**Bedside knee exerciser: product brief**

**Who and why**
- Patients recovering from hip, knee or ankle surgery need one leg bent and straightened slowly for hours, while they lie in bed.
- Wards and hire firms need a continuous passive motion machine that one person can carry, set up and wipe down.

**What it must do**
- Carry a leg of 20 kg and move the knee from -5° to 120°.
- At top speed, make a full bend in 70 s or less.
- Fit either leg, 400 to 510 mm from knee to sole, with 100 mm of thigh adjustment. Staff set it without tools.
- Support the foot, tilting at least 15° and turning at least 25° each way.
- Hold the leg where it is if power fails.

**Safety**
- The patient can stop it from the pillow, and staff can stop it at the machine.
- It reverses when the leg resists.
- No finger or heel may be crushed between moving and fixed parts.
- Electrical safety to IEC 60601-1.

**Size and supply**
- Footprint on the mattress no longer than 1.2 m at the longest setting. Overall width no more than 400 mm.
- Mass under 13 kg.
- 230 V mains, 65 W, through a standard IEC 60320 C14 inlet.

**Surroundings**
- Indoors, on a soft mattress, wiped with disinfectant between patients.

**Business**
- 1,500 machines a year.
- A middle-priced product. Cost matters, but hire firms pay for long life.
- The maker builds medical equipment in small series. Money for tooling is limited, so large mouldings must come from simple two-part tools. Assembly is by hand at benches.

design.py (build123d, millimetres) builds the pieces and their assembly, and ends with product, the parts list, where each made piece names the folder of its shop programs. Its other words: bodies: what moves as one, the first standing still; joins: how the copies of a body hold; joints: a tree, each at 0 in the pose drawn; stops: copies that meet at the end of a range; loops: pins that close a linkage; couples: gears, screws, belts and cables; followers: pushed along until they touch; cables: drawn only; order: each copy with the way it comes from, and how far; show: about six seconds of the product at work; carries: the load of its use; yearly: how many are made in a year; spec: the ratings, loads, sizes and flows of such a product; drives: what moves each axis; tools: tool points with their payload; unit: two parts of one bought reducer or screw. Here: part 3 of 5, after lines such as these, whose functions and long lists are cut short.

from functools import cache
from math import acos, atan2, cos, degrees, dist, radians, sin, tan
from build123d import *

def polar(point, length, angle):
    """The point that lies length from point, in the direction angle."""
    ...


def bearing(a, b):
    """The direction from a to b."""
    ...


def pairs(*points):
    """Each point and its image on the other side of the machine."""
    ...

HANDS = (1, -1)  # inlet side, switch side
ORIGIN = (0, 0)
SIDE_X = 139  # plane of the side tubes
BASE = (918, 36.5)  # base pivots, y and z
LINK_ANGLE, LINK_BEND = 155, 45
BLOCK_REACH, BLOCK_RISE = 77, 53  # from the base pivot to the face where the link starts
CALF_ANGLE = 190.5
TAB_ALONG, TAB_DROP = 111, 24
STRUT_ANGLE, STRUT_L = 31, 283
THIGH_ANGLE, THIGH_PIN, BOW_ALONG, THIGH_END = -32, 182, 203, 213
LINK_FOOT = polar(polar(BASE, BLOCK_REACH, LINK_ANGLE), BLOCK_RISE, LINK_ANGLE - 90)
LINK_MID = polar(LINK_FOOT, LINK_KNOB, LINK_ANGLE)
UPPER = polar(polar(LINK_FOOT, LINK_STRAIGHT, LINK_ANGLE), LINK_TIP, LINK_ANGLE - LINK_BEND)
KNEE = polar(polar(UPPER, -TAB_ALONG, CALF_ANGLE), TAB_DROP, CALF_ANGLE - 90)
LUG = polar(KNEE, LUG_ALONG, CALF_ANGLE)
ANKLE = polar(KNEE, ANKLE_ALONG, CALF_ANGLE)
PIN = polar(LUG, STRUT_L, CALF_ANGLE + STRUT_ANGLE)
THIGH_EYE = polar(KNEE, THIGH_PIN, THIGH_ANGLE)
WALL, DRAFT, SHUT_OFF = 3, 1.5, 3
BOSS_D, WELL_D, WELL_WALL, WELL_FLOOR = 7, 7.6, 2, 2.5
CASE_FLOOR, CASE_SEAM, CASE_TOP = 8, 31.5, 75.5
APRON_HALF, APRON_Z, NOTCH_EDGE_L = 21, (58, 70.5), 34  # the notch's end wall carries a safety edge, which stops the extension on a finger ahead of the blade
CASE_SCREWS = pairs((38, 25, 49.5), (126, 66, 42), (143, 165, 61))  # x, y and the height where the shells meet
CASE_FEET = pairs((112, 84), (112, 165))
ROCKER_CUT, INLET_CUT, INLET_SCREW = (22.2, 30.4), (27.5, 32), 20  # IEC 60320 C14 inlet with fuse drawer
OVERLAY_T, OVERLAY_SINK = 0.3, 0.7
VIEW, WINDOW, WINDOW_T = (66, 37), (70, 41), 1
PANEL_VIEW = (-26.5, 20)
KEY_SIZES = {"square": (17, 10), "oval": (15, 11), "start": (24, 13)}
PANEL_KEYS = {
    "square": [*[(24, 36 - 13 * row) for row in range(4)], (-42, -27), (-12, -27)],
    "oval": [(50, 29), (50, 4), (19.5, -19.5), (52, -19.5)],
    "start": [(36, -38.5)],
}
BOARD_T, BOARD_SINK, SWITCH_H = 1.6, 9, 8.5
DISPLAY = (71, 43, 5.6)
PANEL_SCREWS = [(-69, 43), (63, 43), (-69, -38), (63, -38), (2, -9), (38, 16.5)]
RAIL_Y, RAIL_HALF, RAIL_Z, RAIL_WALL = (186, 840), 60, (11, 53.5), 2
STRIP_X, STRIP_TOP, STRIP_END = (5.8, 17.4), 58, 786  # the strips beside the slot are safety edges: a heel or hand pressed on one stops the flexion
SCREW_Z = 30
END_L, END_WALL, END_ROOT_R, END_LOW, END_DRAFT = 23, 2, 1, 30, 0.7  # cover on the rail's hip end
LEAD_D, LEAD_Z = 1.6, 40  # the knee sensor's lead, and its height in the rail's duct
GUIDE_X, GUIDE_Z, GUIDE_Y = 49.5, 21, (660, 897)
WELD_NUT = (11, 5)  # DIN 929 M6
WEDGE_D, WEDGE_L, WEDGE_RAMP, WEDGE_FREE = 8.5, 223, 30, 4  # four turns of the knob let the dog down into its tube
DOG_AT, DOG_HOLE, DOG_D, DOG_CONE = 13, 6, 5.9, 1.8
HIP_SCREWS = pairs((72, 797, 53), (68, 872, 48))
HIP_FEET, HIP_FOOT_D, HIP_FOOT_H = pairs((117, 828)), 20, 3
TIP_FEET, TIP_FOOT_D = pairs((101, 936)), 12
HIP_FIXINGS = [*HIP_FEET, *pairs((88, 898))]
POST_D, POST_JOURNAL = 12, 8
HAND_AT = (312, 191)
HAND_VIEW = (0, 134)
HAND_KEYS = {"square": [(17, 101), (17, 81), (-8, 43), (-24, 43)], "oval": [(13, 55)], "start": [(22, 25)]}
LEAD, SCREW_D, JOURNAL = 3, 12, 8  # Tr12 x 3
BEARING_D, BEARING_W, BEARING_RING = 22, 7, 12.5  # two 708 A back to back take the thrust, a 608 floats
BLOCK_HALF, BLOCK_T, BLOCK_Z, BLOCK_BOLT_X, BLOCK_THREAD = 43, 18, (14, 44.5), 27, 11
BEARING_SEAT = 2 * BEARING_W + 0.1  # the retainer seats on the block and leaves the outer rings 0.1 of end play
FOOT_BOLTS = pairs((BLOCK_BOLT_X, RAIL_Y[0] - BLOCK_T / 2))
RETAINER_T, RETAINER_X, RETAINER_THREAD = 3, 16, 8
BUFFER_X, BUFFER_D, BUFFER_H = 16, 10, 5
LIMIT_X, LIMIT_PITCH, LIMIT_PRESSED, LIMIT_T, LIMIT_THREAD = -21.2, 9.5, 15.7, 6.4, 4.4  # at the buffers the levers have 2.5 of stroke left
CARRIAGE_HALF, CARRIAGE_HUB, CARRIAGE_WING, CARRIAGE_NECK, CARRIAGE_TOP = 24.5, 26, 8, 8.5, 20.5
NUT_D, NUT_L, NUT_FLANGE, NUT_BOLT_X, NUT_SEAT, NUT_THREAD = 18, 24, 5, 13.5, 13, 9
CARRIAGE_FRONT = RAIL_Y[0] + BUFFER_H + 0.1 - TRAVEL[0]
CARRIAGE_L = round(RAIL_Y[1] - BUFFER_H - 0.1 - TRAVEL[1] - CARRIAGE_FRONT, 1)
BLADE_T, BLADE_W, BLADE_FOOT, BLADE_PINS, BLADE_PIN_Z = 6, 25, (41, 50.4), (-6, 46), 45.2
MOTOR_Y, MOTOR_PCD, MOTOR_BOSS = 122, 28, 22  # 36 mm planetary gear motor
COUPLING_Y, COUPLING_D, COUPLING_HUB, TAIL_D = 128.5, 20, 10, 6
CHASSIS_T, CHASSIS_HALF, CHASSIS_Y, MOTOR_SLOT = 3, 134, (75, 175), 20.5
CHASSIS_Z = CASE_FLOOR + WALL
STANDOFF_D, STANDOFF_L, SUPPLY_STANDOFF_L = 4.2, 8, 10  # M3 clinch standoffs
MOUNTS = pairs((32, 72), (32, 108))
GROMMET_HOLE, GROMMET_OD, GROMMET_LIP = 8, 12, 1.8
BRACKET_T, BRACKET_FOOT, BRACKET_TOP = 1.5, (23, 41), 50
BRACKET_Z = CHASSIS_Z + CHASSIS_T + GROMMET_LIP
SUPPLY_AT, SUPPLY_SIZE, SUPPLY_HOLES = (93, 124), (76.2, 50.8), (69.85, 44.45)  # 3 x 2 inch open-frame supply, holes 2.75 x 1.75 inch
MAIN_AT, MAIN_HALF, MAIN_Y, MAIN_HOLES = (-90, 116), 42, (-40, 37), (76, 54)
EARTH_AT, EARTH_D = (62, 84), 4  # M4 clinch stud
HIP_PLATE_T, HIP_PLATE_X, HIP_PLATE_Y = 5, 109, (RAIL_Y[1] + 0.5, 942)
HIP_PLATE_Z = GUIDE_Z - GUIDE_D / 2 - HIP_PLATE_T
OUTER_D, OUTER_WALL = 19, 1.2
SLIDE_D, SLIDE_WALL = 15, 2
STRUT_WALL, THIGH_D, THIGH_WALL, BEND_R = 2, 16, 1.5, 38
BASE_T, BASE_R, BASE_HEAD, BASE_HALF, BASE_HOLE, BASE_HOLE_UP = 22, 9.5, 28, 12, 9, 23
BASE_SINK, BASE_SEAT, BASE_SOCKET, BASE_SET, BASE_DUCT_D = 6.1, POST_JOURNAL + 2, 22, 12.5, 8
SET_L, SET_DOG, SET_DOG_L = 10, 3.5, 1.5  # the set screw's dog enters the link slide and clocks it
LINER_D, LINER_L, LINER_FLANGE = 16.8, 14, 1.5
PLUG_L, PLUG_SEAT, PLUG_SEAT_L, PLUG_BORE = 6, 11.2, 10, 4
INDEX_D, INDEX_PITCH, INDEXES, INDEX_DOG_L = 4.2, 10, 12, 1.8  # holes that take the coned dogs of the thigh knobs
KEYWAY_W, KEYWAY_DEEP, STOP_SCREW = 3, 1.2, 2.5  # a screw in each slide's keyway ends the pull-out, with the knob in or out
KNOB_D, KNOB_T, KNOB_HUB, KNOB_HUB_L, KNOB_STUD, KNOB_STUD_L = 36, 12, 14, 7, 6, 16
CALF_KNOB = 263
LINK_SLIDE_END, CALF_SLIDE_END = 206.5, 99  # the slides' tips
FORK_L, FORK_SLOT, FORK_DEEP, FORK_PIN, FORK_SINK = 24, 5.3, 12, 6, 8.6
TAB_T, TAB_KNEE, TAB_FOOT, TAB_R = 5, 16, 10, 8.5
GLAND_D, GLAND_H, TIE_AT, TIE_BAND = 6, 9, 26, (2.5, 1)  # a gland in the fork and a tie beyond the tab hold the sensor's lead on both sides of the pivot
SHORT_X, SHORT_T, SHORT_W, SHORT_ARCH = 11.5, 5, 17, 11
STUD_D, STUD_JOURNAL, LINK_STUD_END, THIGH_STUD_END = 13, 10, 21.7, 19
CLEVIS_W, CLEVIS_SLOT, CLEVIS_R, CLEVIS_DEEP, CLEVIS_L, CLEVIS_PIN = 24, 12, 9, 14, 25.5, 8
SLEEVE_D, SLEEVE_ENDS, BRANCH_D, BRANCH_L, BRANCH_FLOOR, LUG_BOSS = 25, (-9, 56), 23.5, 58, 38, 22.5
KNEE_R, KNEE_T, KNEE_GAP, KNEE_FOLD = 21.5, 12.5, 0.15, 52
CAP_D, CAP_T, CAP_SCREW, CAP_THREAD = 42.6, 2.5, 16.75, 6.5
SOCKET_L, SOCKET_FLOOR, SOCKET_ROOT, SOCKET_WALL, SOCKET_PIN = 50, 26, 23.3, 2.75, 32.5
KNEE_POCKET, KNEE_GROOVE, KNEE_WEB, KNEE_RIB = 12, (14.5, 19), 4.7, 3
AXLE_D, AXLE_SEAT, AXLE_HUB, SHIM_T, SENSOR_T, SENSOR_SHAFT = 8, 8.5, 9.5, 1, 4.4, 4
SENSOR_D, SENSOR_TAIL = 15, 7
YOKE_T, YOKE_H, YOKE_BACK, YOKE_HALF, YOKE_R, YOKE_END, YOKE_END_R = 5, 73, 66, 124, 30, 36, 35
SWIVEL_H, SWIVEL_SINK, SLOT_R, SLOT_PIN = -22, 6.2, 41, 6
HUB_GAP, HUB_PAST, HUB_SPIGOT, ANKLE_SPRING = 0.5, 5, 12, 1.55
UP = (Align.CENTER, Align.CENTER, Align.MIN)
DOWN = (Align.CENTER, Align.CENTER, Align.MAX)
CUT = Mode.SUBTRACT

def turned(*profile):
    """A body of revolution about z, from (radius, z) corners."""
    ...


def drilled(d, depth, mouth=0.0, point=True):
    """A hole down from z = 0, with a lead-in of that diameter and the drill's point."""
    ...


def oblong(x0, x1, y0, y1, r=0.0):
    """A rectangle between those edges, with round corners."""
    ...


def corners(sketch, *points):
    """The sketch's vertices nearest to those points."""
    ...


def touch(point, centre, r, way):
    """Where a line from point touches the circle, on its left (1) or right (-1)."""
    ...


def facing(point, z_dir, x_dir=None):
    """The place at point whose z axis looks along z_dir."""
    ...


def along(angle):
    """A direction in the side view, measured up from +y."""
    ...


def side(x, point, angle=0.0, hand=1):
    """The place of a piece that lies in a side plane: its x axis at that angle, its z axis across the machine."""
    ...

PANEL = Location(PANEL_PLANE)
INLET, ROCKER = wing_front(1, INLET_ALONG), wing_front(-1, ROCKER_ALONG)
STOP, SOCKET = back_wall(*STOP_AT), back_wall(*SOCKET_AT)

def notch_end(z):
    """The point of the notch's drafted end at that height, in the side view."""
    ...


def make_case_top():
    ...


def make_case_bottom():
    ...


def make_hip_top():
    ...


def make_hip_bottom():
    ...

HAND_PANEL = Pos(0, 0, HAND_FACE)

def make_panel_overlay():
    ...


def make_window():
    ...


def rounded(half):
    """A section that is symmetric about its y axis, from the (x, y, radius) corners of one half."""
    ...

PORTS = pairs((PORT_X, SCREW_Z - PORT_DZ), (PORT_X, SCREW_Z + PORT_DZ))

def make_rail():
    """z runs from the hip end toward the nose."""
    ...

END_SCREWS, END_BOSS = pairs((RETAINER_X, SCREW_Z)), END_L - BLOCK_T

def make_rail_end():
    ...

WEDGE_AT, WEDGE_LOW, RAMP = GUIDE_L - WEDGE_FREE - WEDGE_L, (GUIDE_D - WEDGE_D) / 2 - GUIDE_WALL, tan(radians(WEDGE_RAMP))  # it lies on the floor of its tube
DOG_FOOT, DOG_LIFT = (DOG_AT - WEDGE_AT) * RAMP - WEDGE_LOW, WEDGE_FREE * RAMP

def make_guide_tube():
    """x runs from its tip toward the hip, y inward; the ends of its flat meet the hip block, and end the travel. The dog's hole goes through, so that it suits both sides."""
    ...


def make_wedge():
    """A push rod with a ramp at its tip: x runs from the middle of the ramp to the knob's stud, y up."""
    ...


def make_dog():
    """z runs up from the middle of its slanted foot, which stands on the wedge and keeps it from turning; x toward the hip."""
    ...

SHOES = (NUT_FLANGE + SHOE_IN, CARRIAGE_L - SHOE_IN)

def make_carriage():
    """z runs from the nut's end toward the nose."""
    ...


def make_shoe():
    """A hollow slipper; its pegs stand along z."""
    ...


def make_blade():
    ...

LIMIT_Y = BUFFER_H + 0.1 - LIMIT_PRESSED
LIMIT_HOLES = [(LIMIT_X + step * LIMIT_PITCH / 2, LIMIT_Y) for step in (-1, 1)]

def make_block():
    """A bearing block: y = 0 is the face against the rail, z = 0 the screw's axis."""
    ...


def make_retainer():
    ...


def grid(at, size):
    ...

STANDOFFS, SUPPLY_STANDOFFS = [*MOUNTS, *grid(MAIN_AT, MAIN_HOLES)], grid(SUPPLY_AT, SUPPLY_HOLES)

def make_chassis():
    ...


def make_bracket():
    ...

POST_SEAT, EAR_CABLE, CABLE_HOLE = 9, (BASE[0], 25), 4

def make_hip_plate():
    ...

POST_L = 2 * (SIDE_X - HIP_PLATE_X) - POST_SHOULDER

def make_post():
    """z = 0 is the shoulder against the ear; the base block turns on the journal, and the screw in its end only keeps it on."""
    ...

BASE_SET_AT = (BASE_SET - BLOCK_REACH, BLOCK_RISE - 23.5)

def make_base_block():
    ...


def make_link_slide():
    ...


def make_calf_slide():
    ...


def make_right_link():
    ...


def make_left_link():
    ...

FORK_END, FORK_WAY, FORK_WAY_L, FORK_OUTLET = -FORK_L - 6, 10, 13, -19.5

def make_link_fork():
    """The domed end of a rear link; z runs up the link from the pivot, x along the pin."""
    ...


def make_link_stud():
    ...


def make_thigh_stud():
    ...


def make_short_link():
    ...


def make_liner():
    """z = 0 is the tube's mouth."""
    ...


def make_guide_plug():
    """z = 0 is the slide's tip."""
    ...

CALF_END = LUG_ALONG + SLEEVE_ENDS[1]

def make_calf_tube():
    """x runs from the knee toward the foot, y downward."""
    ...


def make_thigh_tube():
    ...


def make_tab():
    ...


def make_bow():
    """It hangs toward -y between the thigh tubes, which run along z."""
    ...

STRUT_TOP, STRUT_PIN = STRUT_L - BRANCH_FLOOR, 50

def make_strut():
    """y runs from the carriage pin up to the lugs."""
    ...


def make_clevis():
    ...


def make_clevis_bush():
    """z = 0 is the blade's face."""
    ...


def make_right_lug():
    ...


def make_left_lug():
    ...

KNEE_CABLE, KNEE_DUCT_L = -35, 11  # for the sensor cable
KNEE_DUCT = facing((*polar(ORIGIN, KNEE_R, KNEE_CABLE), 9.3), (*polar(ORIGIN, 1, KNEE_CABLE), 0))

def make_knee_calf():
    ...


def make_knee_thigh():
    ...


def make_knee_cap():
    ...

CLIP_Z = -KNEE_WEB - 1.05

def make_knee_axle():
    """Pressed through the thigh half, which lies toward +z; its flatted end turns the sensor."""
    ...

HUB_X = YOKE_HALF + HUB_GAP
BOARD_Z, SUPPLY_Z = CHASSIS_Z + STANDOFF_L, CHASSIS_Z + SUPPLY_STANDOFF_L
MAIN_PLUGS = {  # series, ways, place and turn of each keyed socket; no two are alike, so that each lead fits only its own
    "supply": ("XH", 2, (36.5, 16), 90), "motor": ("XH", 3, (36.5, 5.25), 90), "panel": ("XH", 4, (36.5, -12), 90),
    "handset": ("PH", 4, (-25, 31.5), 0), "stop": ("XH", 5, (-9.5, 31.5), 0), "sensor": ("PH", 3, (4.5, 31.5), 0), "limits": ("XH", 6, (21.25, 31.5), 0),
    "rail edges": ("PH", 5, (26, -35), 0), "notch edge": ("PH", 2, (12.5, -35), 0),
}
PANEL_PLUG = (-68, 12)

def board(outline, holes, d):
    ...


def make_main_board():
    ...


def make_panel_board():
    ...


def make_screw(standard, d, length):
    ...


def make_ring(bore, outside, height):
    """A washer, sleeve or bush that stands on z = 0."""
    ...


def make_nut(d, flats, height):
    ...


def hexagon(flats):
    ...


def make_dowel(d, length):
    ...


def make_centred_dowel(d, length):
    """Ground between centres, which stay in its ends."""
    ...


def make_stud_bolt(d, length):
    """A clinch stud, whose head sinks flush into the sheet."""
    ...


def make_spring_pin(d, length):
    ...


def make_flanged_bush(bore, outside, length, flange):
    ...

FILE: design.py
def make_circlip(groove, t, width, lug):
    inner = groove / 2
    with BuildPart() as ring:
        with BuildSketch():
            with Locations((0, 0.2 * width)):
                Circle(inner + 0.8 * width)
            add(oblong(-0.44 * groove, 0.44 * groove, -inner - lug, -0.6 * inner))
            Circle(inner + lug, mode=Mode.INTERSECT)
            Circle(inner, mode=CUT)
            add(oblong(-groove / 8, groove / 8, -groove - lug, 0), mode=CUT)
            with Locations(*[polar(ORIGIN, inner + lug / 2, -90 + way * 24) for way in (-1, 1)]):
                Circle(0.2 * lug, mode=CUT)
        extrude(amount=t)
    return ring.part


def make_disc_spring(outside, bore, t, height):
    """As fitted: the screw has pressed it down to that height."""
    return turned((outside / 2, 0), (outside / 2, t), (bore / 2, height), (bore / 2, height - t))


def make_dog_screw():
    r, dog, shoulder = 2.5, SET_DOG / 2, SET_DOG_L - SET_L
    with BuildPart() as screw:
        add(turned((0, 0), (r, 0), (r, shoulder + 0.4), (r - 0.4, shoulder), (dog, shoulder), (dog, -SET_L), (0, -SET_L)))
        extrude(hexagon(2.5), amount=-2.8, mode=CUT)
    return screw.part


def make_inner_ring():
    return make_ring(JOURNAL, BEARING_RING, BEARING_W)


def make_outer_ring():
    r, bore = BEARING_D / 2, BEARING_RING / 2 + 0.3
    return turned((bore, 0), (r - 0.3, 0), (r, 0.3), (r, BEARING_W - 0.3), (r - 0.3, BEARING_W), (bore, BEARING_W))


def make_stick_foot(d, height):
    return turned((0, 0), (d / 2, 0), (0.42 * d, -height), (0, -height))


def make_rubber_foot():
    with BuildPart() as foot:
        add(turned((1.65, 0), (7.5, 0), (6.25, -CASE_FLOOR), (3.4, -CASE_FLOOR), (3.4, -2.2), (4.2, -2.2), (4.2, -1.2), (1.65, -1.2)))
        fillet(foot.edges().group_by(Axis.Z)[0].sort_by(SortBy.RADIUS)[-1], 0.9)
    return foot.part


def make_foot_washer():
    return turned((1.65, -2.2), (4.2, -2.2), (4.2, -1.2), (1.65, -1.2))


def make_grommet():
    with BuildPart() as grommet:
        with Locations((0, 0, GROMMET_LIP / 2), (0, 0, -BRACKET_T - GROMMET_LIP / 2)):
            Cylinder(GROMMET_OD / 2, GROMMET_LIP)
        fillet(grommet.edges(), 0.7)
        Cylinder(GROMMET_HOLE / 2, BRACKET_T, align=DOWN)
        Cylinder(2.5, GROMMET_OD, mode=CUT)
    return grommet.part


def make_tube_plug():
    r = THIGH_D / 2 - THIGH_WALL - 0.8
    ribs = [p for z in (-2, -5, -8) for p in ((r, z), (r + 0.95, z), (r, z - 1.5))]
    return turned((0, 1.6), (THIGH_D / 2 - 1, 1.6), (THIGH_D / 2, 0.8), (THIGH_D / 2, 0), (r, 0), *ribs, (r, -11), (r - 1.2, -11), (r - 1.2, 0), (0, 0))


def make_knob():
    """A six-lobed knob; z = 0 is the face of its hub."""
    with BuildPart() as knob:
        with BuildSketch(Plane.XY.offset(KNOB_HUB_L)) as star:
            Circle(KNOB_D / 2)
            with PolarLocations(KNOB_D / 2 + 3, 6, 30):
                Circle(8.3, mode=CUT)
            fillet(star.vertices().filter_by(lambda v: abs(v.Y) > 0.01 and abs(dist((v.X, v.Y), ORIGIN) - KNOB_D / 2) < 0.01), 1.5)
        extrude(amount=KNOB_T)
        fillet(knob.faces().sort_by(Axis.Z)[-1].edges(), 0.8)
        Cylinder(KNOB_HUB / 2, KNOB_HUB_L, align=UP)
    return knob.part


def make_threaded_rod(length):
    r = KNOB_STUD / 2
    return turned((0, 0), (r, 0), (r, 0.4 - length), (r - 0.4, -length), (0, -length))


def make_index_stud():
    """Its coned dog finds a hole in the slide, and its shoulder then clamps."""
    dog = INDEX_D / 2 - 0.1
    with BuildPart() as stud:
        add(make_threaded_rod(KNOB_STUD_L))
        with Locations((0, 0, -KNOB_STUD_L)):
            add(turned((0, 0), (dog, 0), (dog, 0.8 - INDEX_DOG_L), (dog - 0.8, -INDEX_DOG_L), (0, -INDEX_DOG_L)))
    return stud.part


# ---------------------------------------------------------------- bought units, to their data sheets

BEARING_Y = (*[RAIL_Y[0] - BLOCK_T + BEARING_SEAT - n * BEARING_W for n in (2, 1)], RAIL_Y[1] + BEARING_W)
LOCK_Y, TAIL_Y = BEARING_Y[0] - 8, COUPLING_Y + 18.5
COUPLING_SCREWS = (COUPLING_Y + COUPLING_HUB / 2, COUPLING_Y + 2.5 * COUPLING_HUB)


def make_lead_screw():
    """Rolled stock with machined ends; z is the machine's y, the thread is drawn plain."""
    r, j, near, far = SCREW_D / 2, JOURNAL / 2, BEARING_Y[1] + BEARING_W, BEARING_Y[2]
    clip = far + BEARING_W + 0.02
    with BuildPart() as screw:
        add(turned((0, TAIL_Y), (TAIL_D / 2 - 0.4, TAIL_Y), (TAIL_D / 2, TAIL_Y + 0.4), (TAIL_D / 2, LOCK_Y), (j - 0.6, LOCK_Y), (j, LOCK_Y + 0.6), (j, near), (r, near), (r, far), (j, far),
                   (j, clip), (3.8, clip), (3.8, clip + 0.9), (j, clip + 0.9), (j, clip + 2.1), (j - 0.4, clip + 2.5), (0, clip + 2.5)))
        with Locations((TAIL_D - 0.5, 0, TAIL_Y)):
            Box(TAIL_D, TAIL_D, LOCK_Y - TAIL_Y - 2, align=UP, mode=CUT)
    return screw.part


def make_lead_nut():
    with BuildPart() as nut:
        with BuildSketch():
            Circle(NUT_D / 2 + 2.5)
            add(oblong(-NUT_BOLT_X - 5.5, NUT_BOLT_X + 5.5, -5.5, 5.5, 5.4))
            Rectangle(2 * NUT_D + 4, NUT_D + 4, mode=Mode.INTERSECT)
        extrude(amount=NUT_FLANGE)
        Cylinder(NUT_D / 2, NUT_L - NUT_FLANGE, align=DOWN)
        Cylinder(SCREW_D / 2 + 0.15, 2 * NUT_L, mode=CUT)
        with Locations(*pairs((NUT_BOLT_X, 0, NUT_FLANGE))):
            add(drilled(4.3, NUT_FLANGE, 9.2), mode=CUT)
    return nut.part


def jaws(start, grow):
    """Two opposite jaws of the coupling."""
    with BuildSketch() as pair:
        with PolarLocations(0, 2, start):
            Polygon(ORIGIN, *[polar(ORIGIN, COUPLING_D, way * (25 + grow)) for way in (-1, 1)], align=None)
        Circle(COUPLING_D / 2 + grow, mode=Mode.INTERSECT)
        Circle(5.8 - grow / 10, mode=CUT)
    return pair.sketch


def make_coupling_hub(bore, start):
    with BuildPart() as hub:
        add(make_ring(bore, COUPLING_D, COUPLING_HUB))
        extrude(jaws(start, 0).moved(Pos(0, 0, COUPLING_HUB)), amount=COUPLING_HUB - 0.5, dir=(0, 0, 1))
        with Locations(facing((0, 0, COUPLING_HUB / 2), (1, 0, 0))):
            Cylinder(2, COUPLING_D, align=UP, mode=CUT)
    return hub.part


def make_spider():
    with BuildPart() as spider:
        add(make_ring(JOURNAL + 0.6, COUPLING_D - 0.4, COUPLING_HUB))
        for start in (0, 90):
            extrude(jaws(start, 0.1), amount=COUPLING_HUB, dir=(0, 0, 1), mode=CUT)
    return spider.part


MOTOR_D, GEARBOX_L, MOTOR_L, MOTOR_TAP, MOTOR_SHAFT_L = 36, 33, 57, 7, 20
MOTOR_HOLES = [polar(ORIGIN, MOTOR_PCD / 2, 45 + 90 * k) for k in range(4)]


def make_gearbox():
    r = MOTOR_D / 2
    seams = [p for z in (-8, 2 - GEARBOX_L + 0.5) for p in ((r, z + 0.5), (r - 0.4, z + 0.5), (r - 0.4, z), (r, z))]
    with BuildPart() as box:
        add(turned((0, -MOTOR_TAP), (4.1, -MOTOR_TAP), (4.1, 2.5), (MOTOR_BOSS / 2, 2.5), (MOTOR_BOSS / 2, 0), (r - 0.4, 0), (r, -0.4), *seams, (r, -GEARBOX_L), (0, -GEARBOX_L)))
        with Locations(*MOTOR_HOLES):
            Cylinder(1.5, MOTOR_TAP, align=DOWN, mode=CUT)
    return box.part


def make_motor():
    r, end = MOTOR_D / 2 - 0.1, -GEARBOX_L - MOTOR_L
    with BuildPart() as motor:
        add(turned((0, -GEARBOX_L), (r, -GEARBOX_L), (r, end + 1), (r - 1, end), (5.7, end), (5.7, end - 2), (0, end - 2)))
        with Locations(*pairs((11.8, 0, end))):
            Box(0.5, 3.2, 6, align=DOWN)
    return motor.part


def make_motor_shaft():
    with BuildPart() as shaft:
        add(turned((0, -MOTOR_TAP), (4, -MOTOR_TAP), (4, MOTOR_SHAFT_L - 0.4), (3.6, MOTOR_SHAFT_L), (0, MOTOR_SHAFT_L)))
        with Locations((7, 0, MOTOR_SHAFT_L)):
            Box(8, 8, 15, align=DOWN, mode=CUT)
    return shaft.part


SUPPLY_IN, SUPPLY_OUT, SUPPLY_PLUG = (33, -8), (-33, 3), 11


def make_supply():
    """Board, transformer, capacitors, heat sinks and both plugs."""
    with BuildPart() as unit:
        add(board(oblong(-SUPPLY_SIZE[0] / 2, SUPPLY_SIZE[0] / 2, -SUPPLY_SIZE[1] / 2, SUPPLY_SIZE[1] / 2, 1), grid(ORIGIN, SUPPLY_HOLES), 3.2))
        for x, y, w, d, h in ((-3, 2, 24, 24, 20), (-3, 21, 34, 3, 21), (14, -20, 12, 6, 13), (-22, 0, 2.5, 28, 21), (26, 8, 11, 14, 16), (*SUPPLY_IN, 7, 12, SUPPLY_PLUG), (*SUPPLY_OUT, 7, 16, SUPPLY_PLUG)):
            with Locations((x, y, BOARD_T)):
                Box(w, d, h, align=UP)
        for x, y, d, h in ((17, -7, 14, 22), (-14, -18, 10, 16), (-2, -18, 10, 16)):
            with Locations((x, y, BOARD_T)):
                Cylinder(d / 2, h, align=UP)
    return unit.part


INLET_T, INLET_BEHIND, INLET_PINS = 3, 24, [(-7, 3), (7, 3), (0, 7)]


def make_inlet():
    with BuildPart() as inlet:
        with BuildSketch() as flange:
            Polygon((15, -17), (25.5, 0), (15, 17), (-15, 17), (-25.5, 0), (-15, -17), align=None)
            fillet(corners(flange, *pairs((25.5, 0))), 5)
            fillet(corners(flange, *pairs((15, 17), (15, -17))), 2)
        extrude(amount=INLET_T)
        with BuildSketch():
            RectangleRounded(INLET_CUT[0] - 0.4, INLET_CUT[1] - 0.4, 2.3)
        extrude(amount=-INLET_BEHIND)
        with BuildSketch(Plane.XY.offset(INLET_T)):
            Polygon((-12.3, -3.3), (12.3, -3.3), (12.3, 8.3), (7.3, 13.3), (-7.3, 13.3), (-12.3, 8.3), align=None)
        extrude(amount=-16.5, mode=CUT)
        with Locations(*[(*at, -14) for at in INLET_PINS]):
            Box(2, 4, 15.5, align=UP)
        with Locations(*[(*at, -INLET_BEHIND) for at in INLET_PINS]):
            Box(0.8, 4.8, 8, align=DOWN)
        with Locations(*pairs((INLET_SCREW, 0, INLET_T))):
            add(drilled(3.4, INLET_T, 6.8), mode=CUT)
        with BuildSketch(Plane.XY.offset(INLET_T)):  # the fuse drawer
            with Locations((0, -10.2)):
                Rectangle(24, 8)
                Rectangle(23, 7, mode=CUT)
            with Locations((0, -7.2)):
                Rectangle(7, 2)
        extrude(amount=-1.5, mode=CUT)
    return inlet.part


ROCKER_RIM, ROCKER_DEEP, ROCKER_TILT, ROCKER_TABS = 2.2, 17, 8, [(0, -5.5), (0, 5.5), (10, -5.5), (10, 5.5)]


def make_rocker_case():
    end = ROCKER_CUT[1] / 2
    with BuildPart() as case:
        with BuildSketch():
            RectangleRounded(32, 25, 1)
        extrude(amount=ROCKER_RIM)
        chamfer(case.faces().sort_by(Axis.Z)[-1].edges(), 0.5)
        Box(29.9, 21.9, ROCKER_DEEP, align=DOWN)
        with BuildSketch(Plane.XZ):  # the snaps, sprung out behind the wall
            Polygon((end - 0.4, -WALL - 0.7), (end + 0.5, -WALL - 0.7), (end - 0.4, -11), align=None)
            mirror(about=Plane.YZ)
        extrude(amount=4.9, both=True)
        with Locations((0, 0, -5.7)):
            Box(27.9, 20.5, 12, align=UP, mode=CUT)
        with Locations((0, 0, ROCKER_RIM / 2)):
            Cylinder(0.65, 21.4, rotation=(90, 0, 0), mode=CUT)
        with Locations(*[(*at, -ROCKER_DEEP) for at in ROCKER_TABS]):
            Box(0.8, 6.3, 9, align=DOWN)
    return case.part


def make_rocker():
    """Switched off."""
    r, top = 13.8, 1.4
    end = top + r * tan(radians(ROCKER_TILT))
    with BuildPart() as rocker:
        with BuildSketch(Location((0, 0, ROCKER_RIM / 2), (0, -ROCKER_TILT, 0)) * Rot(90, 0, 0)):
            Circle(r)
            Polygon((0, top), (-r, end), (-r, -2), (r, -2), (r, end), align=None, mode=Mode.INTERSECT)
        extrude(amount=10.1, both=True)
        with Locations((0, 0, ROCKER_RIM / 2)):
            Cylinder(0.6, 21.3, rotation=(90, 0, 0))
    return rocker.part


STOP_RISE, STOP_DEEP, STOP_PANEL = 27, 28, 2


def make_stop_body():
    return turned((0, -9.5), (8, -9.5), (8, 0), (10, 0), (10, 4), (9, 5), (6.7, 5), (6.7, 0), (0, 0))


def make_stop_head():
    with BuildPart() as head:
        with Locations((0, 0, STOP_RISE)):
            Cylinder(15, 14, align=DOWN)
        fillet(head.edges().group_by(Axis.Z)[-1], 7)
        fillet(head.edges().group_by(Axis.Z)[0], 1.5)
        with Locations((0, 0, 4.2)):
            Cylinder(6.56, 12, align=UP)
    return head.part


def make_stop_nut():
    with BuildPart() as nut:
        with BuildSketch(Plane.XY.offset(-STOP_PANEL)):
            Circle(10)
            Circle(8, mode=CUT)
            with PolarLocations(10, 12):
                Circle(1, mode=CUT)
        extrude(amount=-4)
    return nut.part

def make_stop_contacts():
    with BuildPart() as contacts:
        extrude(oblong(-10, 10, -10, 10, 2).moved(Pos(0, 0, -9.5)), amount=-6)
        with Locations(*pairs((4.4, 0, -STOP_DEEP))):
            Box(8.5, 17.8, 12.5, align=UP)
        with Locations(*[(*at, -STOP_DEEP) for at in grid(ORIGIN, (8.8, 13.3))]):
            Box(2.8, 0.5, 6, align=DOWN)
    return contacts.part


def make_socket():
    """z = 0 is the back of the wall."""
    with BuildPart() as socket:
        add(turned((0, -6.5), (6, -6.5), (6, -2), (7.5, -2), (7.5, 0), (6, 0), (6, 9.1), (5.6, 9.5), (4.8, 9.5), (4.8, 1), (0, 1)))
        with Locations((0, 0, -10)):
            with PolarLocations(2.7, 4, 45):
                Cylinder(0.5, 17.5, align=UP)
    return socket.part


LEVER_AT, LEVER_L, LEVER_LIFT, LIMIT_TABS = (-8.6, 7.6, LIMIT_T / 2), 24, 14, (-8, 0.8, 8)


def make_limit_case():
    with BuildPart() as case:
        extrude(oblong(-9.9, 9.9, -2.9, 7.3, 0.4), amount=LIMIT_T)
        with Locations(*pairs((LIMIT_PITCH / 2, 0))):
            Cylinder(1.175, LIMIT_T, align=UP, mode=CUT)
        with Locations((-2.5, 5.9, LIMIT_T / 2)):
            Box(2.9, 2.8, 2.1, mode=CUT)
        with Locations(LEVER_AT):
            Cylinder(0.65, 3.8, mode=CUT)
        with Locations(*[(x, -6.1, LIMIT_T / 2) for x in LIMIT_TABS]):
            Box(0.5, 6.4, 3.2)
    return case.part


def make_limit_lever():
    with BuildPart() as lever:
        with Locations(Location(LEVER_AT, (0, 0, LEVER_LIFT))):
            Cylinder(0.6, 3.6)
            with Locations((LEVER_L / 2, 0, 0)):
                Box(LEVER_L, 0.3, 3.6)
            with Locations((LEVER_L, 2, 1.65), (LEVER_L, 2, -1.65)):
                Box(2, 4.3, 0.3)
            with Locations((LEVER_L, 3.4, 0)):
                Cylinder(2.4, 3)
        with Locations((-2.5, 7.6, LIMIT_T / 2)):
            Cylinder(1, 2.9, rotation=(90, 0, 0))
    return lever.part


SWITCH_TRAVEL = 0.25


def make_switch_body():
    with BuildPart() as body:
        Box(6, 6, 3.5, align=UP)
        with Locations((0, 0, 2.2)):
            Cylinder(1.85, 2, align=UP, mode=CUT)
        with Locations(*grid(ORIGIN, (7.5, 4.5))):
            Box(1.5, 0.7, 0.3, align=UP)
    return body.part


def make_switch_button():
    return turned((0, 2.2 + SWITCH_TRAVEL), (1.75, 2.2 + SWITCH_TRAVEL), (1.75, SWITCH_H - 0.15), (1.6, SWITCH_H), (0, SWITCH_H))


def make_display():
    with BuildPart() as module:
        Box(*DISPLAY[:2], DISPLAY[2] - 2.2, align=UP)  # the backlight
        Box(DISPLAY[0] - 1.5, DISPLAY[1] - 2.5, DISPLAY[2], align=UP)
    return module.part


def make_jack():
    with BuildPart() as jack:
        extrude(oblong(-3.05, 3.05, 0, 12.1), amount=5)
        with Locations(facing((0, -2, 2.5), (0, -1, 0))):
            Cylinder(2.45, 2, align=DOWN)
            Cylinder(1.8, 14.5, align=DOWN, mode=CUT)
    return jack.part


# JST XH and PH: pitch, the shroud's length past the end pins, its width, height and wall, the height with the plug in, and the current
PLUG_PITCH, SHROUD_END, SHROUD_W, SHROUD_H, SHROUD_WALL, MATED_H, PLUG_AMPS = (
    {"XH": xh, "PH": ph} for xh, ph in ((2.5, 2.0), (2.45, 1.95), (5.75, 4.5), (7, 6), (0.8, 0.6), (9.8, 8), (3, 2)))
SHROUD_FLOOR, CONTACT_DEEP = 2, 1.5


def shroud(series, ways, inside=0.0):
    """A socket's length and width, that far inside its skin."""
    return (ways - 1) * PLUG_PITCH[series] + 2 * (SHROUD_END[series] - inside), SHROUD_W[series] - 2 * inside


def plug_keys(series, ways, z):
    """Where a plug's two keys stand in the shroud's wall."""
    return pairs(((ways - 1) * PLUG_PITCH[series] / 2 + 0.2, SHROUD_WALL[series] - SHROUD_W[series] / 2, z))


def make_header(series, ways):
    """A shrouded socket, with two slots that key its plug."""
    high = SHROUD_H[series]
    with BuildPart() as header:
        Box(*shroud(series, ways), high, align=UP)
        with Locations((0, 0, SHROUD_FLOOR)):
            Box(*shroud(series, ways, SHROUD_WALL[series]), high, align=UP, mode=CUT)
        with Locations(*plug_keys(series, ways, SHROUD_FLOOR)):
            Box(1.1, 2, high, align=UP, mode=CUT)
    return header.part


def make_plug(series, ways):
    wall, pitch = SHROUD_WALL[series], PLUG_PITCH[series]
    length, width = shroud(series, ways, wall + 0.025)
    with BuildPart() as plug:
        with Locations((0, 0, SHROUD_FLOOR)):
            Box(length, width, MATED_H[series] - SHROUD_FLOOR, align=UP)
        with Locations(*plug_keys(series, ways, SHROUD_FLOOR + 0.5)):
            Box(1, 1.6 * wall, SHROUD_H[series] - 1, align=UP)
        with Locations((0, 0, MATED_H[series])):
            with GridLocations(pitch, 0, ways, 1):
                Box(pitch - wall / 2, pitch, CONTACT_DEEP, align=DOWN, mode=CUT)
    return plug.part


def make_ring_terminal():
    with BuildPart() as lug:
        with BuildSketch():
            Circle(4)
            add(oblong(-1.8, 1.8, -9, 0))
            Circle(2.15, mode=CUT)
        extrude(amount=0.8)
        with Locations(facing((0, -7, 2.1), (0, -1, 0))):
            Cylinder(2.1, 10, align=UP)
    return lug.part


SENSOR_PLUG, SENSOR_PLUG_AT = (5.5, 4, 2.4), (6, 0, 2.9)


def make_sensor():
    """z = 0 lies against the cap."""
    with BuildPart() as case:
        Cylinder(SENSOR_D / 2, SENSOR_T - 0.1, align=UP)
        extrude(oblong(SENSOR_D / 3, SENSOR_D / 2 + 1.5, -SENSOR_TAIL / 2, SENSOR_TAIL / 2), amount=SENSOR_T + 0.3)
        Cylinder(3.6, 2 * SENSOR_T, align=UP, mode=CUT)
        with Locations(SENSOR_PLUG_AT):
            add(make_small_plug(SENSOR_PLUG, 0.05), mode=CUT)
    return case.part


def make_small_plug(size, grow=0.0):
    """It points to -x; one bevelled edge keys it."""
    with BuildPart() as plug:
        Box(size[0], size[1] + grow, size[2] + grow, align=(Align.MIN, Align.CENTER, Align.CENTER))
        chamfer(plug.edges().filter_by(Axis.X).sort_by_distance((0, size[1], size[2]))[0], 0.6)
    return plug.part


INLINE, INLINE_PLUG, INLINE_DEEP = (12, 7, 4.4), (8, 5, 3), 5


def make_inline_socket():
    """x = 0 is the floor of its mouth."""
    with BuildPart() as socket:
        with Locations((INLINE_DEEP, 0, 0)):
            Box(*INLINE, align=(Align.MAX, Align.CENTER, Align.CENTER))
        add(make_small_plug(INLINE_PLUG, 0.05), mode=CUT)
    return socket.part


def make_safety_edge(length):
    """A sealed soft profile, which is stuck down on y = 0 and runs along z; pressed, it closes the two conductors inside it."""
    half = (STRIP_X[1] - STRIP_X[0]) / 2
    with BuildPart() as edge:
        extrude(rounded([(half, 0, 0), (half, STRIP_TOP - RAIL_Z[1], 1)]), amount=length, dir=(0, 0, 1))
    return edge.part


GLAND_FLATS, GLAND_THREAD = 8, 4.5


def make_gland():
    """Its thread points to -z; the cap nut squeezes a rubber ring onto the lead."""
    r = GLAND_FLATS / 2
    with BuildPart() as gland:
        add(turned((0, -GLAND_THREAD), (GLAND_D / 2, -GLAND_THREAD), (GLAND_D / 2, GLAND_H - 2), (r, GLAND_H - 2), (r - 1.5, GLAND_H), (0, GLAND_H)))
        for z, height in ((0, 2), (3, GLAND_H - 5)):
            extrude(hexagon(GLAND_FLATS).moved(Pos(0, 0, z)), amount=height)
        Cylinder(LEAD_D / 2 + 0.02, 2 * GLAND_H, mode=CUT)
    return gland.part


def make_cable_tie():
    """As drawn tight round a calf tube along z, and the lead that lies toward +x."""
    (width, t), r = TIE_BAND, OUTER_D / 2
    with BuildPart() as tie:
        with BuildSketch():
            for grow, mode in ((t, Mode.ADD), (0, CUT)):
                crest = (r + 1.15 * (LEAD_D + grow), 0)
                Circle(r + grow, mode=mode)
                Polygon(ORIGIN, touch(crest, ORIGIN, r + grow, 1), crest, touch(crest, ORIGIN, r + grow, -1), align=None, mode=mode)
        extrude(amount=width / 2, both=True)
        with PolarLocations(r + t / 2, 1, -60):
            Box(3.6, 5, 4.7, align=(Align.MIN, Align.CENTER, Align.CENTER))
    return tie.part


def make_sensor_rotor():
    with BuildPart() as rotor:
        with BuildSketch(Plane.XY.offset(0.2)):
            Circle(SENSOR_SHAFT / 2)
            add(oblong(SENSOR_SHAFT / 2 - 0.53, 3, -3, 3), mode=CUT)
        flat = extrude(amount=SENSOR_T - 0.3, mode=Mode.PRIVATE)
        with Locations((0, 0, 0.2)):
            Cylinder(3.55, SENSOR_T - 0.3, align=UP)
        add(flat, mode=CUT)
    return rotor.part


# ---------------------------------------------------------------- where the pieces stand

FLIP = Rot(180, 0, 0)


def lengthwise(y, x=0.0, z=SCREW_Z, way=1, x_dir=(1, 0, 0)):
    """A place whose z axis runs along the rail, toward the hip or the nose."""
    return facing((x, y, z), (0, way, 0), x_dir)


def sides(point, angle=0.0, out=0.0):
    """The same place in both side planes, z outward."""
    return [side(hand * (SIDE_X + out), point, angle, hand) for hand in HANDS]


def both(point, angle=0.0):
    """The same place in both side planes, z toward the inlet side."""
    return [side(hand * SIDE_X, point, angle) for hand in HANDS]


def tube_end(x, way):
    """On a tube along x: the place at x whose z axis looks along way."""
    return facing((x, 0, 0), (way, 0, 0))


def key_places():
    """For each kind of key those of the panel, then those of the hand controller."""
    return [place * Pos(*at) * Rot(0, 0, turn) for kind in KEY_SIZES for place, keys, turn in ((PANEL, PANEL_KEYS, 0), (HAND * HAND_PANEL, HAND_KEYS, 90)) for at in keys[kind]]


UPRIGHT = (0, 0, 1)
HAND = Pos(*HAND_AT)
NUT_Y = CARRIAGE_FRONT + CARRIAGE_L - NUT_FLANGE
BLOCKS = [Pos(0, RAIL_Y[0], SCREW_Z), Pos(0, RAIL_Y[1], SCREW_Z) * Rot(0, 0, 180)]
BLOCK_TOP = BLOCK_Z[1] - SCREW_Z
LIMITS = [block * Pos(LIMIT_X, LIMIT_Y, BLOCK_TOP) for block in BLOCKS]
MOTOR = lengthwise(MOTOR_Y)
MAIN = Pos(*MAIN_AT, BOARD_Z)
PLUGS = {name: ((series, ways), MAIN * Pos(*at, BOARD_T) * Rot(0, 0, turn)) for name, (series, ways, at, turn) in MAIN_PLUGS.items()}
PLUGS["keys"] = (("XH", 4), PANEL * Pos(*PANEL_PLUG, -BOARD_SINK - BOARD_T) * FLIP * Rot(0, 0, 90))
VIEWS = [PANEL * Pos(*PANEL_VIEW), HAND * HAND_PANEL * Pos(*HAND_VIEW)]
ROCKING = ROCKER * Rot(0, 0, 90)
EARTH = Pos(*EARTH_AT, CHASSIS_Z + CHASSIS_T) * Rot(0, 0, 90)
BASES, LINKS, CALVES, THIGHS = both(BASE, LINK_ANGLE - 180), both(LINK_FOOT, LINK_ANGLE), both(KNEE, CALF_ANGLE), both(KNEE, THIGH_ANGLE)
FORKS = [facing((hand * SIDE_X, *UPPER), along(LINK_ANGLE - LINK_BEND), (1, 0, 0)) for hand in HANDS]
KNEE_CALVES = [place * FLIP for place in CALVES]
KNEE_FACES = [THIGHS[0], KNEE_CALVES[1]]
STUDS = [*sides(LINK_MID, LINK_ANGLE), *sides(THIGH_EYE, THIGH_ANGLE)]
SHORTS = [side(x, LINK_MID, bearing(LINK_MID, THIGH_EYE)) for x in (SIDE_X + SHORT_X, -SIDE_X - SHORT_X - SHORT_T)]
KNOBS = [place for point, angle in ((LINK_MID, LINK_ANGLE), (polar(KNEE, CALF_KNOB, CALF_ANGLE), CALF_ANGLE)) for place in sides(point, angle, SLIDE_D / 2 + KNOB_STUD_L)]
GUIDES = [facing((hand * GUIDE_X, GUIDE_Y[0], GUIDE_Z), (0, 0, hand), (0, 1, 0)) for hand in HANDS]
WEDGES = [side(hand * GUIDE_X, (GUIDE_Y[0] + WEDGE_AT, GUIDE_Z - WEDGE_LOW)) for hand in HANDS]
DOGS = [facing((hand * GUIDE_X, GUIDE_Y[0] + DOG_AT, GUIDE_Z + DOG_FOOT), UPRIGHT, (0, 1, 0)) for hand in HANDS]
GUIDE_ENDS = [lengthwise(GUIDE_Y[1], hand * GUIDE_X, GUIDE_Z) for hand in HANDS]
BASE_KNOBS = [place * Pos(0, 0, KNOB_STUD_L - WEDGE_FREE) for place in GUIDE_ENDS]
NOTCH_EDGE = side(-NOTCH_EDGE_L / 2, notch_end(sum(APRON_Z) / 2), SHUT_OFF - 90)
RAIL_END = lengthwise(RAIL_Y[1] + END_L, z=0, way=-1)
POST_ENDS = sides(BASE, 0, HIP_PLATE_X + POST_L - SIDE_X)
FORK_MOUTH = FORKS[1] * facing((0, OUTER_D / 2, FORK_OUTLET), (0, 1, 0), (1, 0, 0))
LEAD_ON_CALF = polar(ORIGIN, (OUTER_D + LEAD_D) / 2, 140)  # y and z, below the tube's outer side
TIE = KNEE_CALVES[1] * facing((TAB_ALONG - TIE_AT, 0, 0), (-1, 0, 0), (0, *LEAD_ON_CALF))
COUPLER = Pos(-78, 886.5, HIP_PLATE_Z + HIP_PLATE_T + INLINE[2] / 2) * Rot(0, 0, 180)
STRUT = facing((0, *PIN), along(CALF_ANGLE + STRUT_ANGLE - 90), (1, 0, 0))
FOOT = facing((0, *ANKLE), along(CALF_ANGLE - 180), (-1, 0, 0))
SWIVEL = FOOT * Pos(0, SWIVEL_H, YOKE_T - YOKE_BACK)
SOLE = SWIVEL * Pos(0, 0, HUB_GAP)
HUBS = sides(ANKLE, CALF_ANGLE - 180, HUB_X - SIDE_X)
SENSOR = KNEE_CALVES[1] * Pos(0, 0, KNEE_T) * Rot(0, 0, KNEE_CABLE) * FLIP
SPRING_PINS = [
    *[place * facing((SOCKET_PIN, OUTER_D / 2 + SOCKET_WALL, 0), (0, 1, 0)) for place in CALVES],
    *[place * facing((SOCKET_PIN, -THIGH_D / 2 - SOCKET_WALL, 0), (0, -1, 0)) for place in THIGHS],
    *[STRUT * Pos(hand * SIDE_X, STRUT_L - STRUT_PIN, -BRANCH_D / 2) * FLIP for hand in HANDS],
]


def copies(piece, places):
    return [place * piece for place in places]


def at_sockets(make, *kind):
    """The headers or the plugs of one series and number of ways."""
    return copies(make(*kind), [place for other, place in PLUGS.values() if other == kind])


if __name__ == "__main__":
    port_screw, case_screw, board_screw = make_screw("ISO7380", 5, 30), make_screw("TAPPING", 3.5, 13), make_screw("ISO7380", 3, 6)
    flat_screw, set_screw = make_screw("ISO10642", 4, 10), make_screw("ISO4026", 4, 6)
    assembly = Compound(children=[
        lengthwise(RAIL_Y[1], z=0, way=-1) * make_rail(),  # Rail-1
        *copies(make_safety_edge(STRIP_END - RAIL_Y[0]), [lengthwise(STRIP_END, hand * sum(STRIP_X) / 2, RAIL_Z[1], -1) for hand in HANDS]),  # Rail edge
        RAIL_END * make_rail_end(),  # Rail end-1
        *copies(make_screw("ISO10642", 3, 10), [RAIL_END * Pos(*at, 0.1) * FLIP for at in END_SCREWS]),  # Rail end screw
        lengthwise(NUT_Y + NUT_FLANGE, way=-1) * make_carriage(),  # Carriage-1
        *copies(make_shoe(), [facing((hand * CARRIAGE_HALF, NUT_Y + NUT_FLANGE - z, SCREW_Z), (-hand, 0, 0), (0, 1, 0)) for hand in HANDS for z in SHOES]),  # Shoe
        side(-BLADE_T / 2, PIN) * make_blade(),  # Blade-1
        *copies(make_spring_pin(4, 16), [side(8, (PIN[0] + y, BLADE_PIN_Z)) for y in BLADE_PINS]),  # Blade pin
        *copies(make_clevis_bush(), [side(hand * BLADE_T / 2, PIN, 0, hand) for hand in HANDS]),  # Clevis bush
        lengthwise(0, x_dir=UPRIGHT) * make_lead_screw(),  # Lead screw-1
        lengthwise(NUT_Y) * make_lead_nut(),  # Lead nut-1
        *copies(make_screw("ISO10642", 4, 12), [lengthwise(NUT_Y + NUT_FLANGE - 0.12, hand * NUT_BOLT_X) for hand in HANDS]),  # Nut screw
        *copies(make_block(), BLOCKS),  # Bearing block
        *copies(port_screw, [block * lengthwise(-BLOCK_T, x, z - SCREW_Z, -1) for block in BLOCKS for x, z in PORTS]),  # Rail screw
        *copies(make_screw("ISO7380", 5, 12), [Pos(*at, CHASSIS_Z) * FLIP for at in FOOT_BOLTS]),  # Block screw
        *copies(make_inner_ring(), [lengthwise(y) for y in BEARING_Y[:2]]),  # Thrust inner ring
        *copies(make_outer_ring(), [lengthwise(y) for y in BEARING_Y[:2]]),  # Thrust outer ring
        lengthwise(BEARING_Y[2]) * make_inner_ring(),  # Bearing inner ring-1
        lengthwise(BEARING_Y[2]) * make_outer_ring(),  # Bearing outer ring-1
        lengthwise(RAIL_Y[0] - BLOCK_T, way=-1) * make_retainer(),  # Bearing retainer-1
        *copies(make_screw("ISO7380", 3, 10), [lengthwise(RAIL_Y[0] - BLOCK_T - RETAINER_T, hand * RETAINER_X, way=-1) for hand in HANDS]),  # Retainer screw
        lengthwise(BEARING_Y[0], way=-1) * make_nut(JOURNAL, 13, 4),  # Lock nut-1
        *copies(make_circlip(7.6, 0.8, 1.5, 3.2), [lengthwise(BEARING_Y[2] + BEARING_W + 0.05), *[place * Pos(0, 0, CLIP_Z - 0.82) for place in THIGHS]]),  # Small circlip
        *copies(make_stick_foot(BUFFER_D, BUFFER_H), [block * lengthwise(0, hand * BUFFER_X, 0, -1) for block in BLOCKS for hand in HANDS]),  # Buffer
        *copies(make_limit_case(), LIMITS),  # Limit switch
        *copies(make_limit_lever(), LIMITS),  # Limit lever
        *copies(make_screw("ISO7045", 2, 10), [block * Pos(*at, BLOCK_TOP + LIMIT_T) for block in BLOCKS for at in LIMIT_HOLES]),  # Limit screw
        lengthwise(COUPLING_Y, x_dir=UPRIGHT) * make_coupling_hub(JOURNAL, 0),  # Motor hub-1
        lengthwise(COUPLING_Y + 3 * COUPLING_HUB, way=-1, x_dir=UPRIGHT) * make_coupling_hub(TAIL_D, 90),  # Screw hub-1
        lengthwise(COUPLING_Y + COUPLING_HUB, x_dir=UPRIGHT) * make_spider(),  # Spider-1
        *copies(set_screw, [Pos(0, y, SCREW_Z + flat + 6) for y, flat in zip(COUPLING_SCREWS, (3, TAIL_D / 2 - 0.5))]),  # Coupling screw
        MOTOR * make_gearbox(),  # Gearbox-1
        MOTOR * make_motor(),  # Motor-1
        lengthwise(MOTOR_Y, x_dir=UPRIGHT) * make_motor_shaft(),  # Motor shaft-1
        Pos() * make_bracket(),  # Motor bracket-1
        *copies(board_screw, [MOTOR * Pos(*at, BRACKET_T) for at in MOTOR_HOLES]),  # Motor screw
        *copies(make_grommet(), [Pos(*at, BRACKET_Z + BRACKET_T) for at in MOUNTS]),  # Motor mount
        *copies(make_ring(3.2, 9, 0.8), [Pos(*at, BOARD_Z) for at in MOUNTS]),  # Mount washer
        *copies(board_screw, [*[Pos(*at, BOARD_Z + (0.8 if at in MOUNTS else BOARD_T)) for at in STANDOFFS], *[Pos(*at, SUPPLY_Z + BOARD_T) for at in SUPPLY_STANDOFFS]]),  # Standoff screw
        Pos(0, 0, CHASSIS_Z) * make_chassis(),  # Chassis-1
        *copies(make_ring(3, STANDOFF_D, STANDOFF_L), [Pos(*at, CHASSIS_Z) for at in STANDOFFS]),  # Standoff
        *copies(make_ring(3, STANDOFF_D, SUPPLY_STANDOFF_L), [Pos(*at, CHASSIS_Z) for at in SUPPLY_STANDOFFS]),  # Supply standoff
        Pos(*SUPPLY_AT, SUPPLY_Z) * make_supply(),  # Power supply-1
        MAIN * make_main_board(),  # Main board-1
        *at_sockets(make_header, "XH", 2),  # Two-way header
        *at_sockets(make_header, "XH", 3),  # Three-way header
        *at_sockets(make_header, "XH", 4),  # Four-way header
        *at_sockets(make_header, "XH", 5),  # Five-way header
        *at_sockets(make_header, "XH", 6),  # Six-way header
        *at_sockets(make_header, "PH", 2),  # Small two-way header
        *at_sockets(make_header, "PH", 3),  # Small three-way header
        *at_sockets(make_header, "PH", 4),  # Small four-way header
        *at_sockets(make_header, "PH", 5),  # Small five-way header
        *at_sockets(make_plug, "XH", 2),  # Two-way plug
        *at_sockets(make_plug, "XH", 3),  # Three-way plug
        *at_sockets(make_plug, "XH", 4),  # Four-way plug
        *at_sockets(make_plug, "XH", 5),  # Five-way plug
        *at_sockets(make_plug, "XH", 6),  # Six-way plug
        *at_sockets(make_plug, "PH", 2),  # Small two-way plug
        *at_sockets(make_plug, "PH", 3),  # Small three-way plug
        *at_sockets(make_plug, "PH", 4),  # Small four-way plug
        *at_sockets(make_plug, "PH", 5),  # Small five-way plug
        Pos(*EARTH_AT, CHASSIS_Z) * make_stud_bolt(EARTH_D, 10),  # Earth stud-1
        EARTH * make_ring_terminal(),  # Earth terminal-1
        EARTH * Pos(0, 0, 0.8) * make_ring(4.3, 8, 1.5),  # Earth washer-1
        EARTH * Pos(0, 0, 2.3) * make_nut(EARTH_D, 7, 3.2),  # Earth nut-1
        Pos() * make_case_bottom(),  # Control bottom-1
        Pos() * make_case_top(),  # Control top-1
        NOTCH_EDGE * make_safety_edge(NOTCH_EDGE_L),  # Notch edge-1
        *copies(case_screw, [Pos(x, y, z - WELL_FLOOR) * FLIP for x, y, z in CASE_SCREWS + HIP_SCREWS]),  # Shell screw
        *copies(make_rubber_foot(), [Pos(*at, CASE_FLOOR) for at in CASE_FEET]),  # Foot
        *copies(make_foot_washer(), [Pos(*at, CASE_FLOOR) for at in CASE_FEET]),  # Foot washer
        *copies(make_screw("ISO7045", 3, 10), [Pos(*at, CASE_FLOOR - 2.2) * FLIP for at in CASE_FEET]),  # Foot screw
        INLET * make_inlet(),  # Mains inlet-1
        *copies(make_screw("ISO10642", 3, 10), [INLET * Pos(hand * INLET_SCREW, 0, INLET_T - 0.05) for hand in HANDS]),  # Inlet screw
        *copies(make_nut(3, 5.5, 2.4), [INLET * Pos(hand * INLET_SCREW, 0, -WALL) * FLIP for hand in HANDS]),  # Inlet nut
        ROCKING * make_rocker_case(),  # Mains switch-1
        ROCKING * make_rocker(),  # Mains rocker-1
        STOP * make_stop_body(),  # Stop button body-1
        STOP * make_stop_head(),  # Stop button head-1
        STOP * Pos(0, 0, STOP_PANEL - WALL) * make_stop_nut(),  # Stop button nut-1
        STOP * make_stop_contacts(),  # Stop button contacts-1
        SOCKET * Pos(0, 0, -WALL) * make_socket(),  # Handset socket-1
        SOCKET * make_nut(12, 14, 2),  # Handset socket nut-1
        PANEL * Pos(0, 0, -OVERLAY_SINK) * make_panel_overlay(),  # Panel overlay-1
        PANEL * Pos(0, 0, -BOARD_SINK - BOARD_T) * make_panel_board(),  # Panel board-1
        *copies(make_screw("TAPPING", 2.9, 8), [PANEL * Pos(*at, -BOARD_SINK - BOARD_T) * FLIP for at in PANEL_SCREWS]),  # Panel screw
        *copies(make_window(), [view * Pos(0, 0, -OVERLAY_SINK - WINDOW_T) for view in VIEWS]),  # Window
        *copies(make_display(), [view * Pos(0, 0, -BOARD_SINK) for view in VIEWS]),  # Display
        *copies(make_switch_body(), [key * Pos(0, 0, -BOARD_SINK) for key in key_places()]),  # Key switch
        *copies(make_switch_button(), [key * Pos(0, 0, -BOARD_SINK) for key in key_places()]),  # Key switch button
        Pos() * make_hip_plate(),  # Hip chassis-1
        *copies(make_post(), sides(BASE, 0, HIP_PLATE_X - SIDE_X)),  # Pivot post
        *copies(make_guide_tube(), GUIDES),  # Guide tube
        *copies(make_wedge(), WEDGES),  # Wedge
        *copies(make_dog(), DOGS),  # Index dog
        *copies(make_nut(KNOB_STUD, *WELD_NUT), GUIDE_ENDS),  # Guide nut
        *copies(make_knob(), BASE_KNOBS),  # Base knob
        *copies(make_threaded_rod(KNOB_STUD_L), BASE_KNOBS),  # Base stud
        COUPLER * make_inline_socket(),  # Lead socket-1
        COUPLER * make_small_plug(INLINE_PLUG),  # Lead plug-1
        Pos() * make_hip_bottom(),  # Hip bottom-1
        Pos() * make_hip_top(),  # Hip top-1
        *copies(flat_screw, [Pos(*at, HIP_FOOT_H + 0.12) * FLIP for at in HIP_FIXINGS]),  # Hip screw
        *copies(make_stick_foot(HIP_FOOT_D, HIP_FOOT_H), [Pos(*at, HIP_FOOT_H) for at in HIP_FEET]),  # Hip foot
        *copies(make_stick_foot(TIP_FOOT_D, HIP_FOOT_H), [Pos(*at, HIP_FOOT_H) for at in TIP_FEET]),  # Tip foot
        *copies(make_base_block(), BASES),  # Base block
        *copies(make_flanged_bush(POST_JOURNAL, BASE_SEAT, 4, 12), [place * turn * Pos(0, 0, BASE_T / 2 - BASE_SINK) for place in BASES for turn in (Rot(), FLIP)]),  # Base bush
        *copies(make_ring(4.3, 12, 1), POST_ENDS),  # Pivot washer
        *copies(make_screw("ISO7380", 4, 8), [place * Pos(0, 0, 1) for place in POST_ENDS]),  # Pivot screw
        *copies(make_dog_screw(), [place * facing((BASE_SET_AT[0], BLOCK_RISE - SLIDE_D / 2 - SET_L + SET_DOG_L, 0), (0, -1, 0)) for place in BASES]),  # Base set screw
        *copies(make_link_slide(), sides(polar(LINK_FOOT, LINK_SLIDE_END, LINK_ANGLE), LINK_ANGLE - 180)),  # Link slide
        *copies(make_calf_slide(), sides(polar(KNEE, CALF_SLIDE_END, CALF_ANGLE), CALF_ANGLE)),  # Calf slide
        *copies(make_guide_plug(), [*[place * tube_end(LINK_SLIDE_END, 1) for place in LINKS], *[place * tube_end(CALF_SLIDE_END, -1) for place in CALVES]]),  # Guide plug
        LINKS[1] * tube_end(LINK_SLIDE_END - PLUG_SEAT_L, 1) * make_ring(LEAD_D + 0.2, PLUG_BORE, PLUG_SEAT_L + PLUG_L),  # Plug grommet-1
        *copies(make_liner(), [*[place * tube_end(LINER_FLANGE, -1) for place in LINKS], *[place * tube_end(CALF_END, 1) for place in CALVES]]),  # Liner
        LINKS[0] * make_right_link(),  # Right rear link-1
        LINKS[1] * make_left_link(),  # Left rear link-1
        *copies(make_link_fork(), FORKS),  # Link fork
        *copies(make_dowel(FORK_PIN, 18), [place * Pos(0, 0, -9) for place in both(UPPER)]),  # Fork pin
        *copies(make_link_stud(), STUDS[:2]),  # Link stud
        *copies(make_thigh_stud(), STUDS[2:]),  # Thigh stud
        *copies(make_short_link(), SHORTS),  # Short link
        *copies(make_ring(STUD_JOURNAL, STUD_JOURNAL + 2, SHORT_T), [place * Pos(0, 0, SHORT_X) for place in STUDS]),  # Short link bush
        *copies(make_circlip(9.6, 1, 1.8, 3.3), [place * Pos(0, 0, SHORT_X + SHORT_T + 0.15) for place in STUDS]),  # Large circlip
        *copies(make_knob(), KNOBS[:2]),  # Index knob
        *copies(make_index_stud(), KNOBS[:2]),  # Index stud
        *copies(make_knob(), KNOBS[2:]),  # Knob
        *copies(make_threaded_rod(KNOB_STUD_L), KNOBS[2:]),  # Knob stud

        *copies(make_screw("ISO7045", STOP_SCREW, 3), [place * FLIP for place in sides(LINK_MID, LINK_ANGLE, -OUTER_D / 2)]),  # Thigh stop screw
        *copies(make_screw("ISO7045", STOP_SCREW, 6), [place * FLIP for place in sides(polar(KNEE, CALF_KNOB, CALF_ANGLE), CALF_ANGLE, -SLEEVE_D / 2)]),  # Calf stop screw
        *copies(make_calf_tube(), CALVES),  # Calf tube
        *copies(make_ring(LEAD_D + 0.2, CABLE_HOLE, 5), [side(-HIP_PLATE_X, EAR_CABLE), KNEE_CALVES[1] * KNEE_DUCT * FLIP]),  # Cable grommet
        FORK_MOUTH * make_gland(),  # Cable gland-1
        TIE * make_cable_tie(),  # Cable tie-1
        *copies(make_tab(), [place * Pos(0, 0, -TAB_T / 2) for place in both(UPPER, CALF_ANGLE - 180)]),  # Calf tab
        *copies(make_ring(FORK_PIN + 0.04, FORK_PIN + 2, TAB_T), [place * Pos(0, 0, -TAB_T / 2) for place in both(UPPER)]),  # Tab bush
        side(SIDE_X, LUG, CALF_ANGLE) * make_right_lug(),  # Right lug-1
        side(-SIDE_X, LUG, CALF_ANGLE) * make_left_lug(),  # Left lug-1
        STRUT * make_strut(),  # Strut-1
        side(0, PIN, CALF_ANGLE + STRUT_ANGLE - 180) * make_clevis(),  # Clevis-1
        side(-CLEVIS_W / 2, PIN) * make_centred_dowel(CLEVIS_PIN, CLEVIS_W),  # Clevis pin-1
        *copies(make_spring_pin(3, 4), SPRING_PINS[:2]),  # Calf pin
        *copies(make_spring_pin(3, 10), SPRING_PINS[2:]),  # Socket pin
        *copies(make_knee_calf(), KNEE_CALVES),  # Knee calf half
        *copies(make_knee_thigh(), THIGHS),  # Knee thigh half
        *copies(make_knee_axle(), THIGHS),  # Knee axle
        *copies(make_flanged_bush(AXLE_D, AXLE_D + 2, 5.5, 15), [place * Pos(0, 0, -KNEE_GAP) for place in THIGHS]),  # Knee bush
        *copies(make_ring(AXLE_D + 0.1, 14, SHIM_T), [place * Pos(0, 0, KNEE_WEB) for place in KNEE_CALVES]),  # Shim
        *copies(make_knee_cap(), [place * Pos(0, 0, KNEE_T) for place in KNEE_FACES]),  # Knee cap
        *copies(make_screw("ISO10642", 2.5, 8), [place * Pos(hand * CAP_SCREW, 0, KNEE_T + CAP_T - 0.05) for place in KNEE_FACES for hand in HANDS]),  # Cap screw
        SENSOR * make_sensor(),  # Knee sensor-1
        SENSOR * Pos(*SENSOR_PLUG_AT) * make_small_plug(SENSOR_PLUG),  # Sensor plug-1
        THIGHS[1] * Pos(0, 0, -KNEE_T) * make_sensor_rotor(),  # Knee sensor rotor-1
        *copies(make_thigh_tube(), [place * FLIP for place in THIGHS]),  # Thigh tube
        *copies(make_tube_plug(), [place * tube_end(THIGH_END, 1) for place in THIGHS]),  # Thigh plug
        facing((0, *polar(KNEE, BOW_ALONG, THIGH_ANGLE)), along(THIGH_ANGLE + 180), (1, 0, 0)) * make_bow(),  # Bow-1
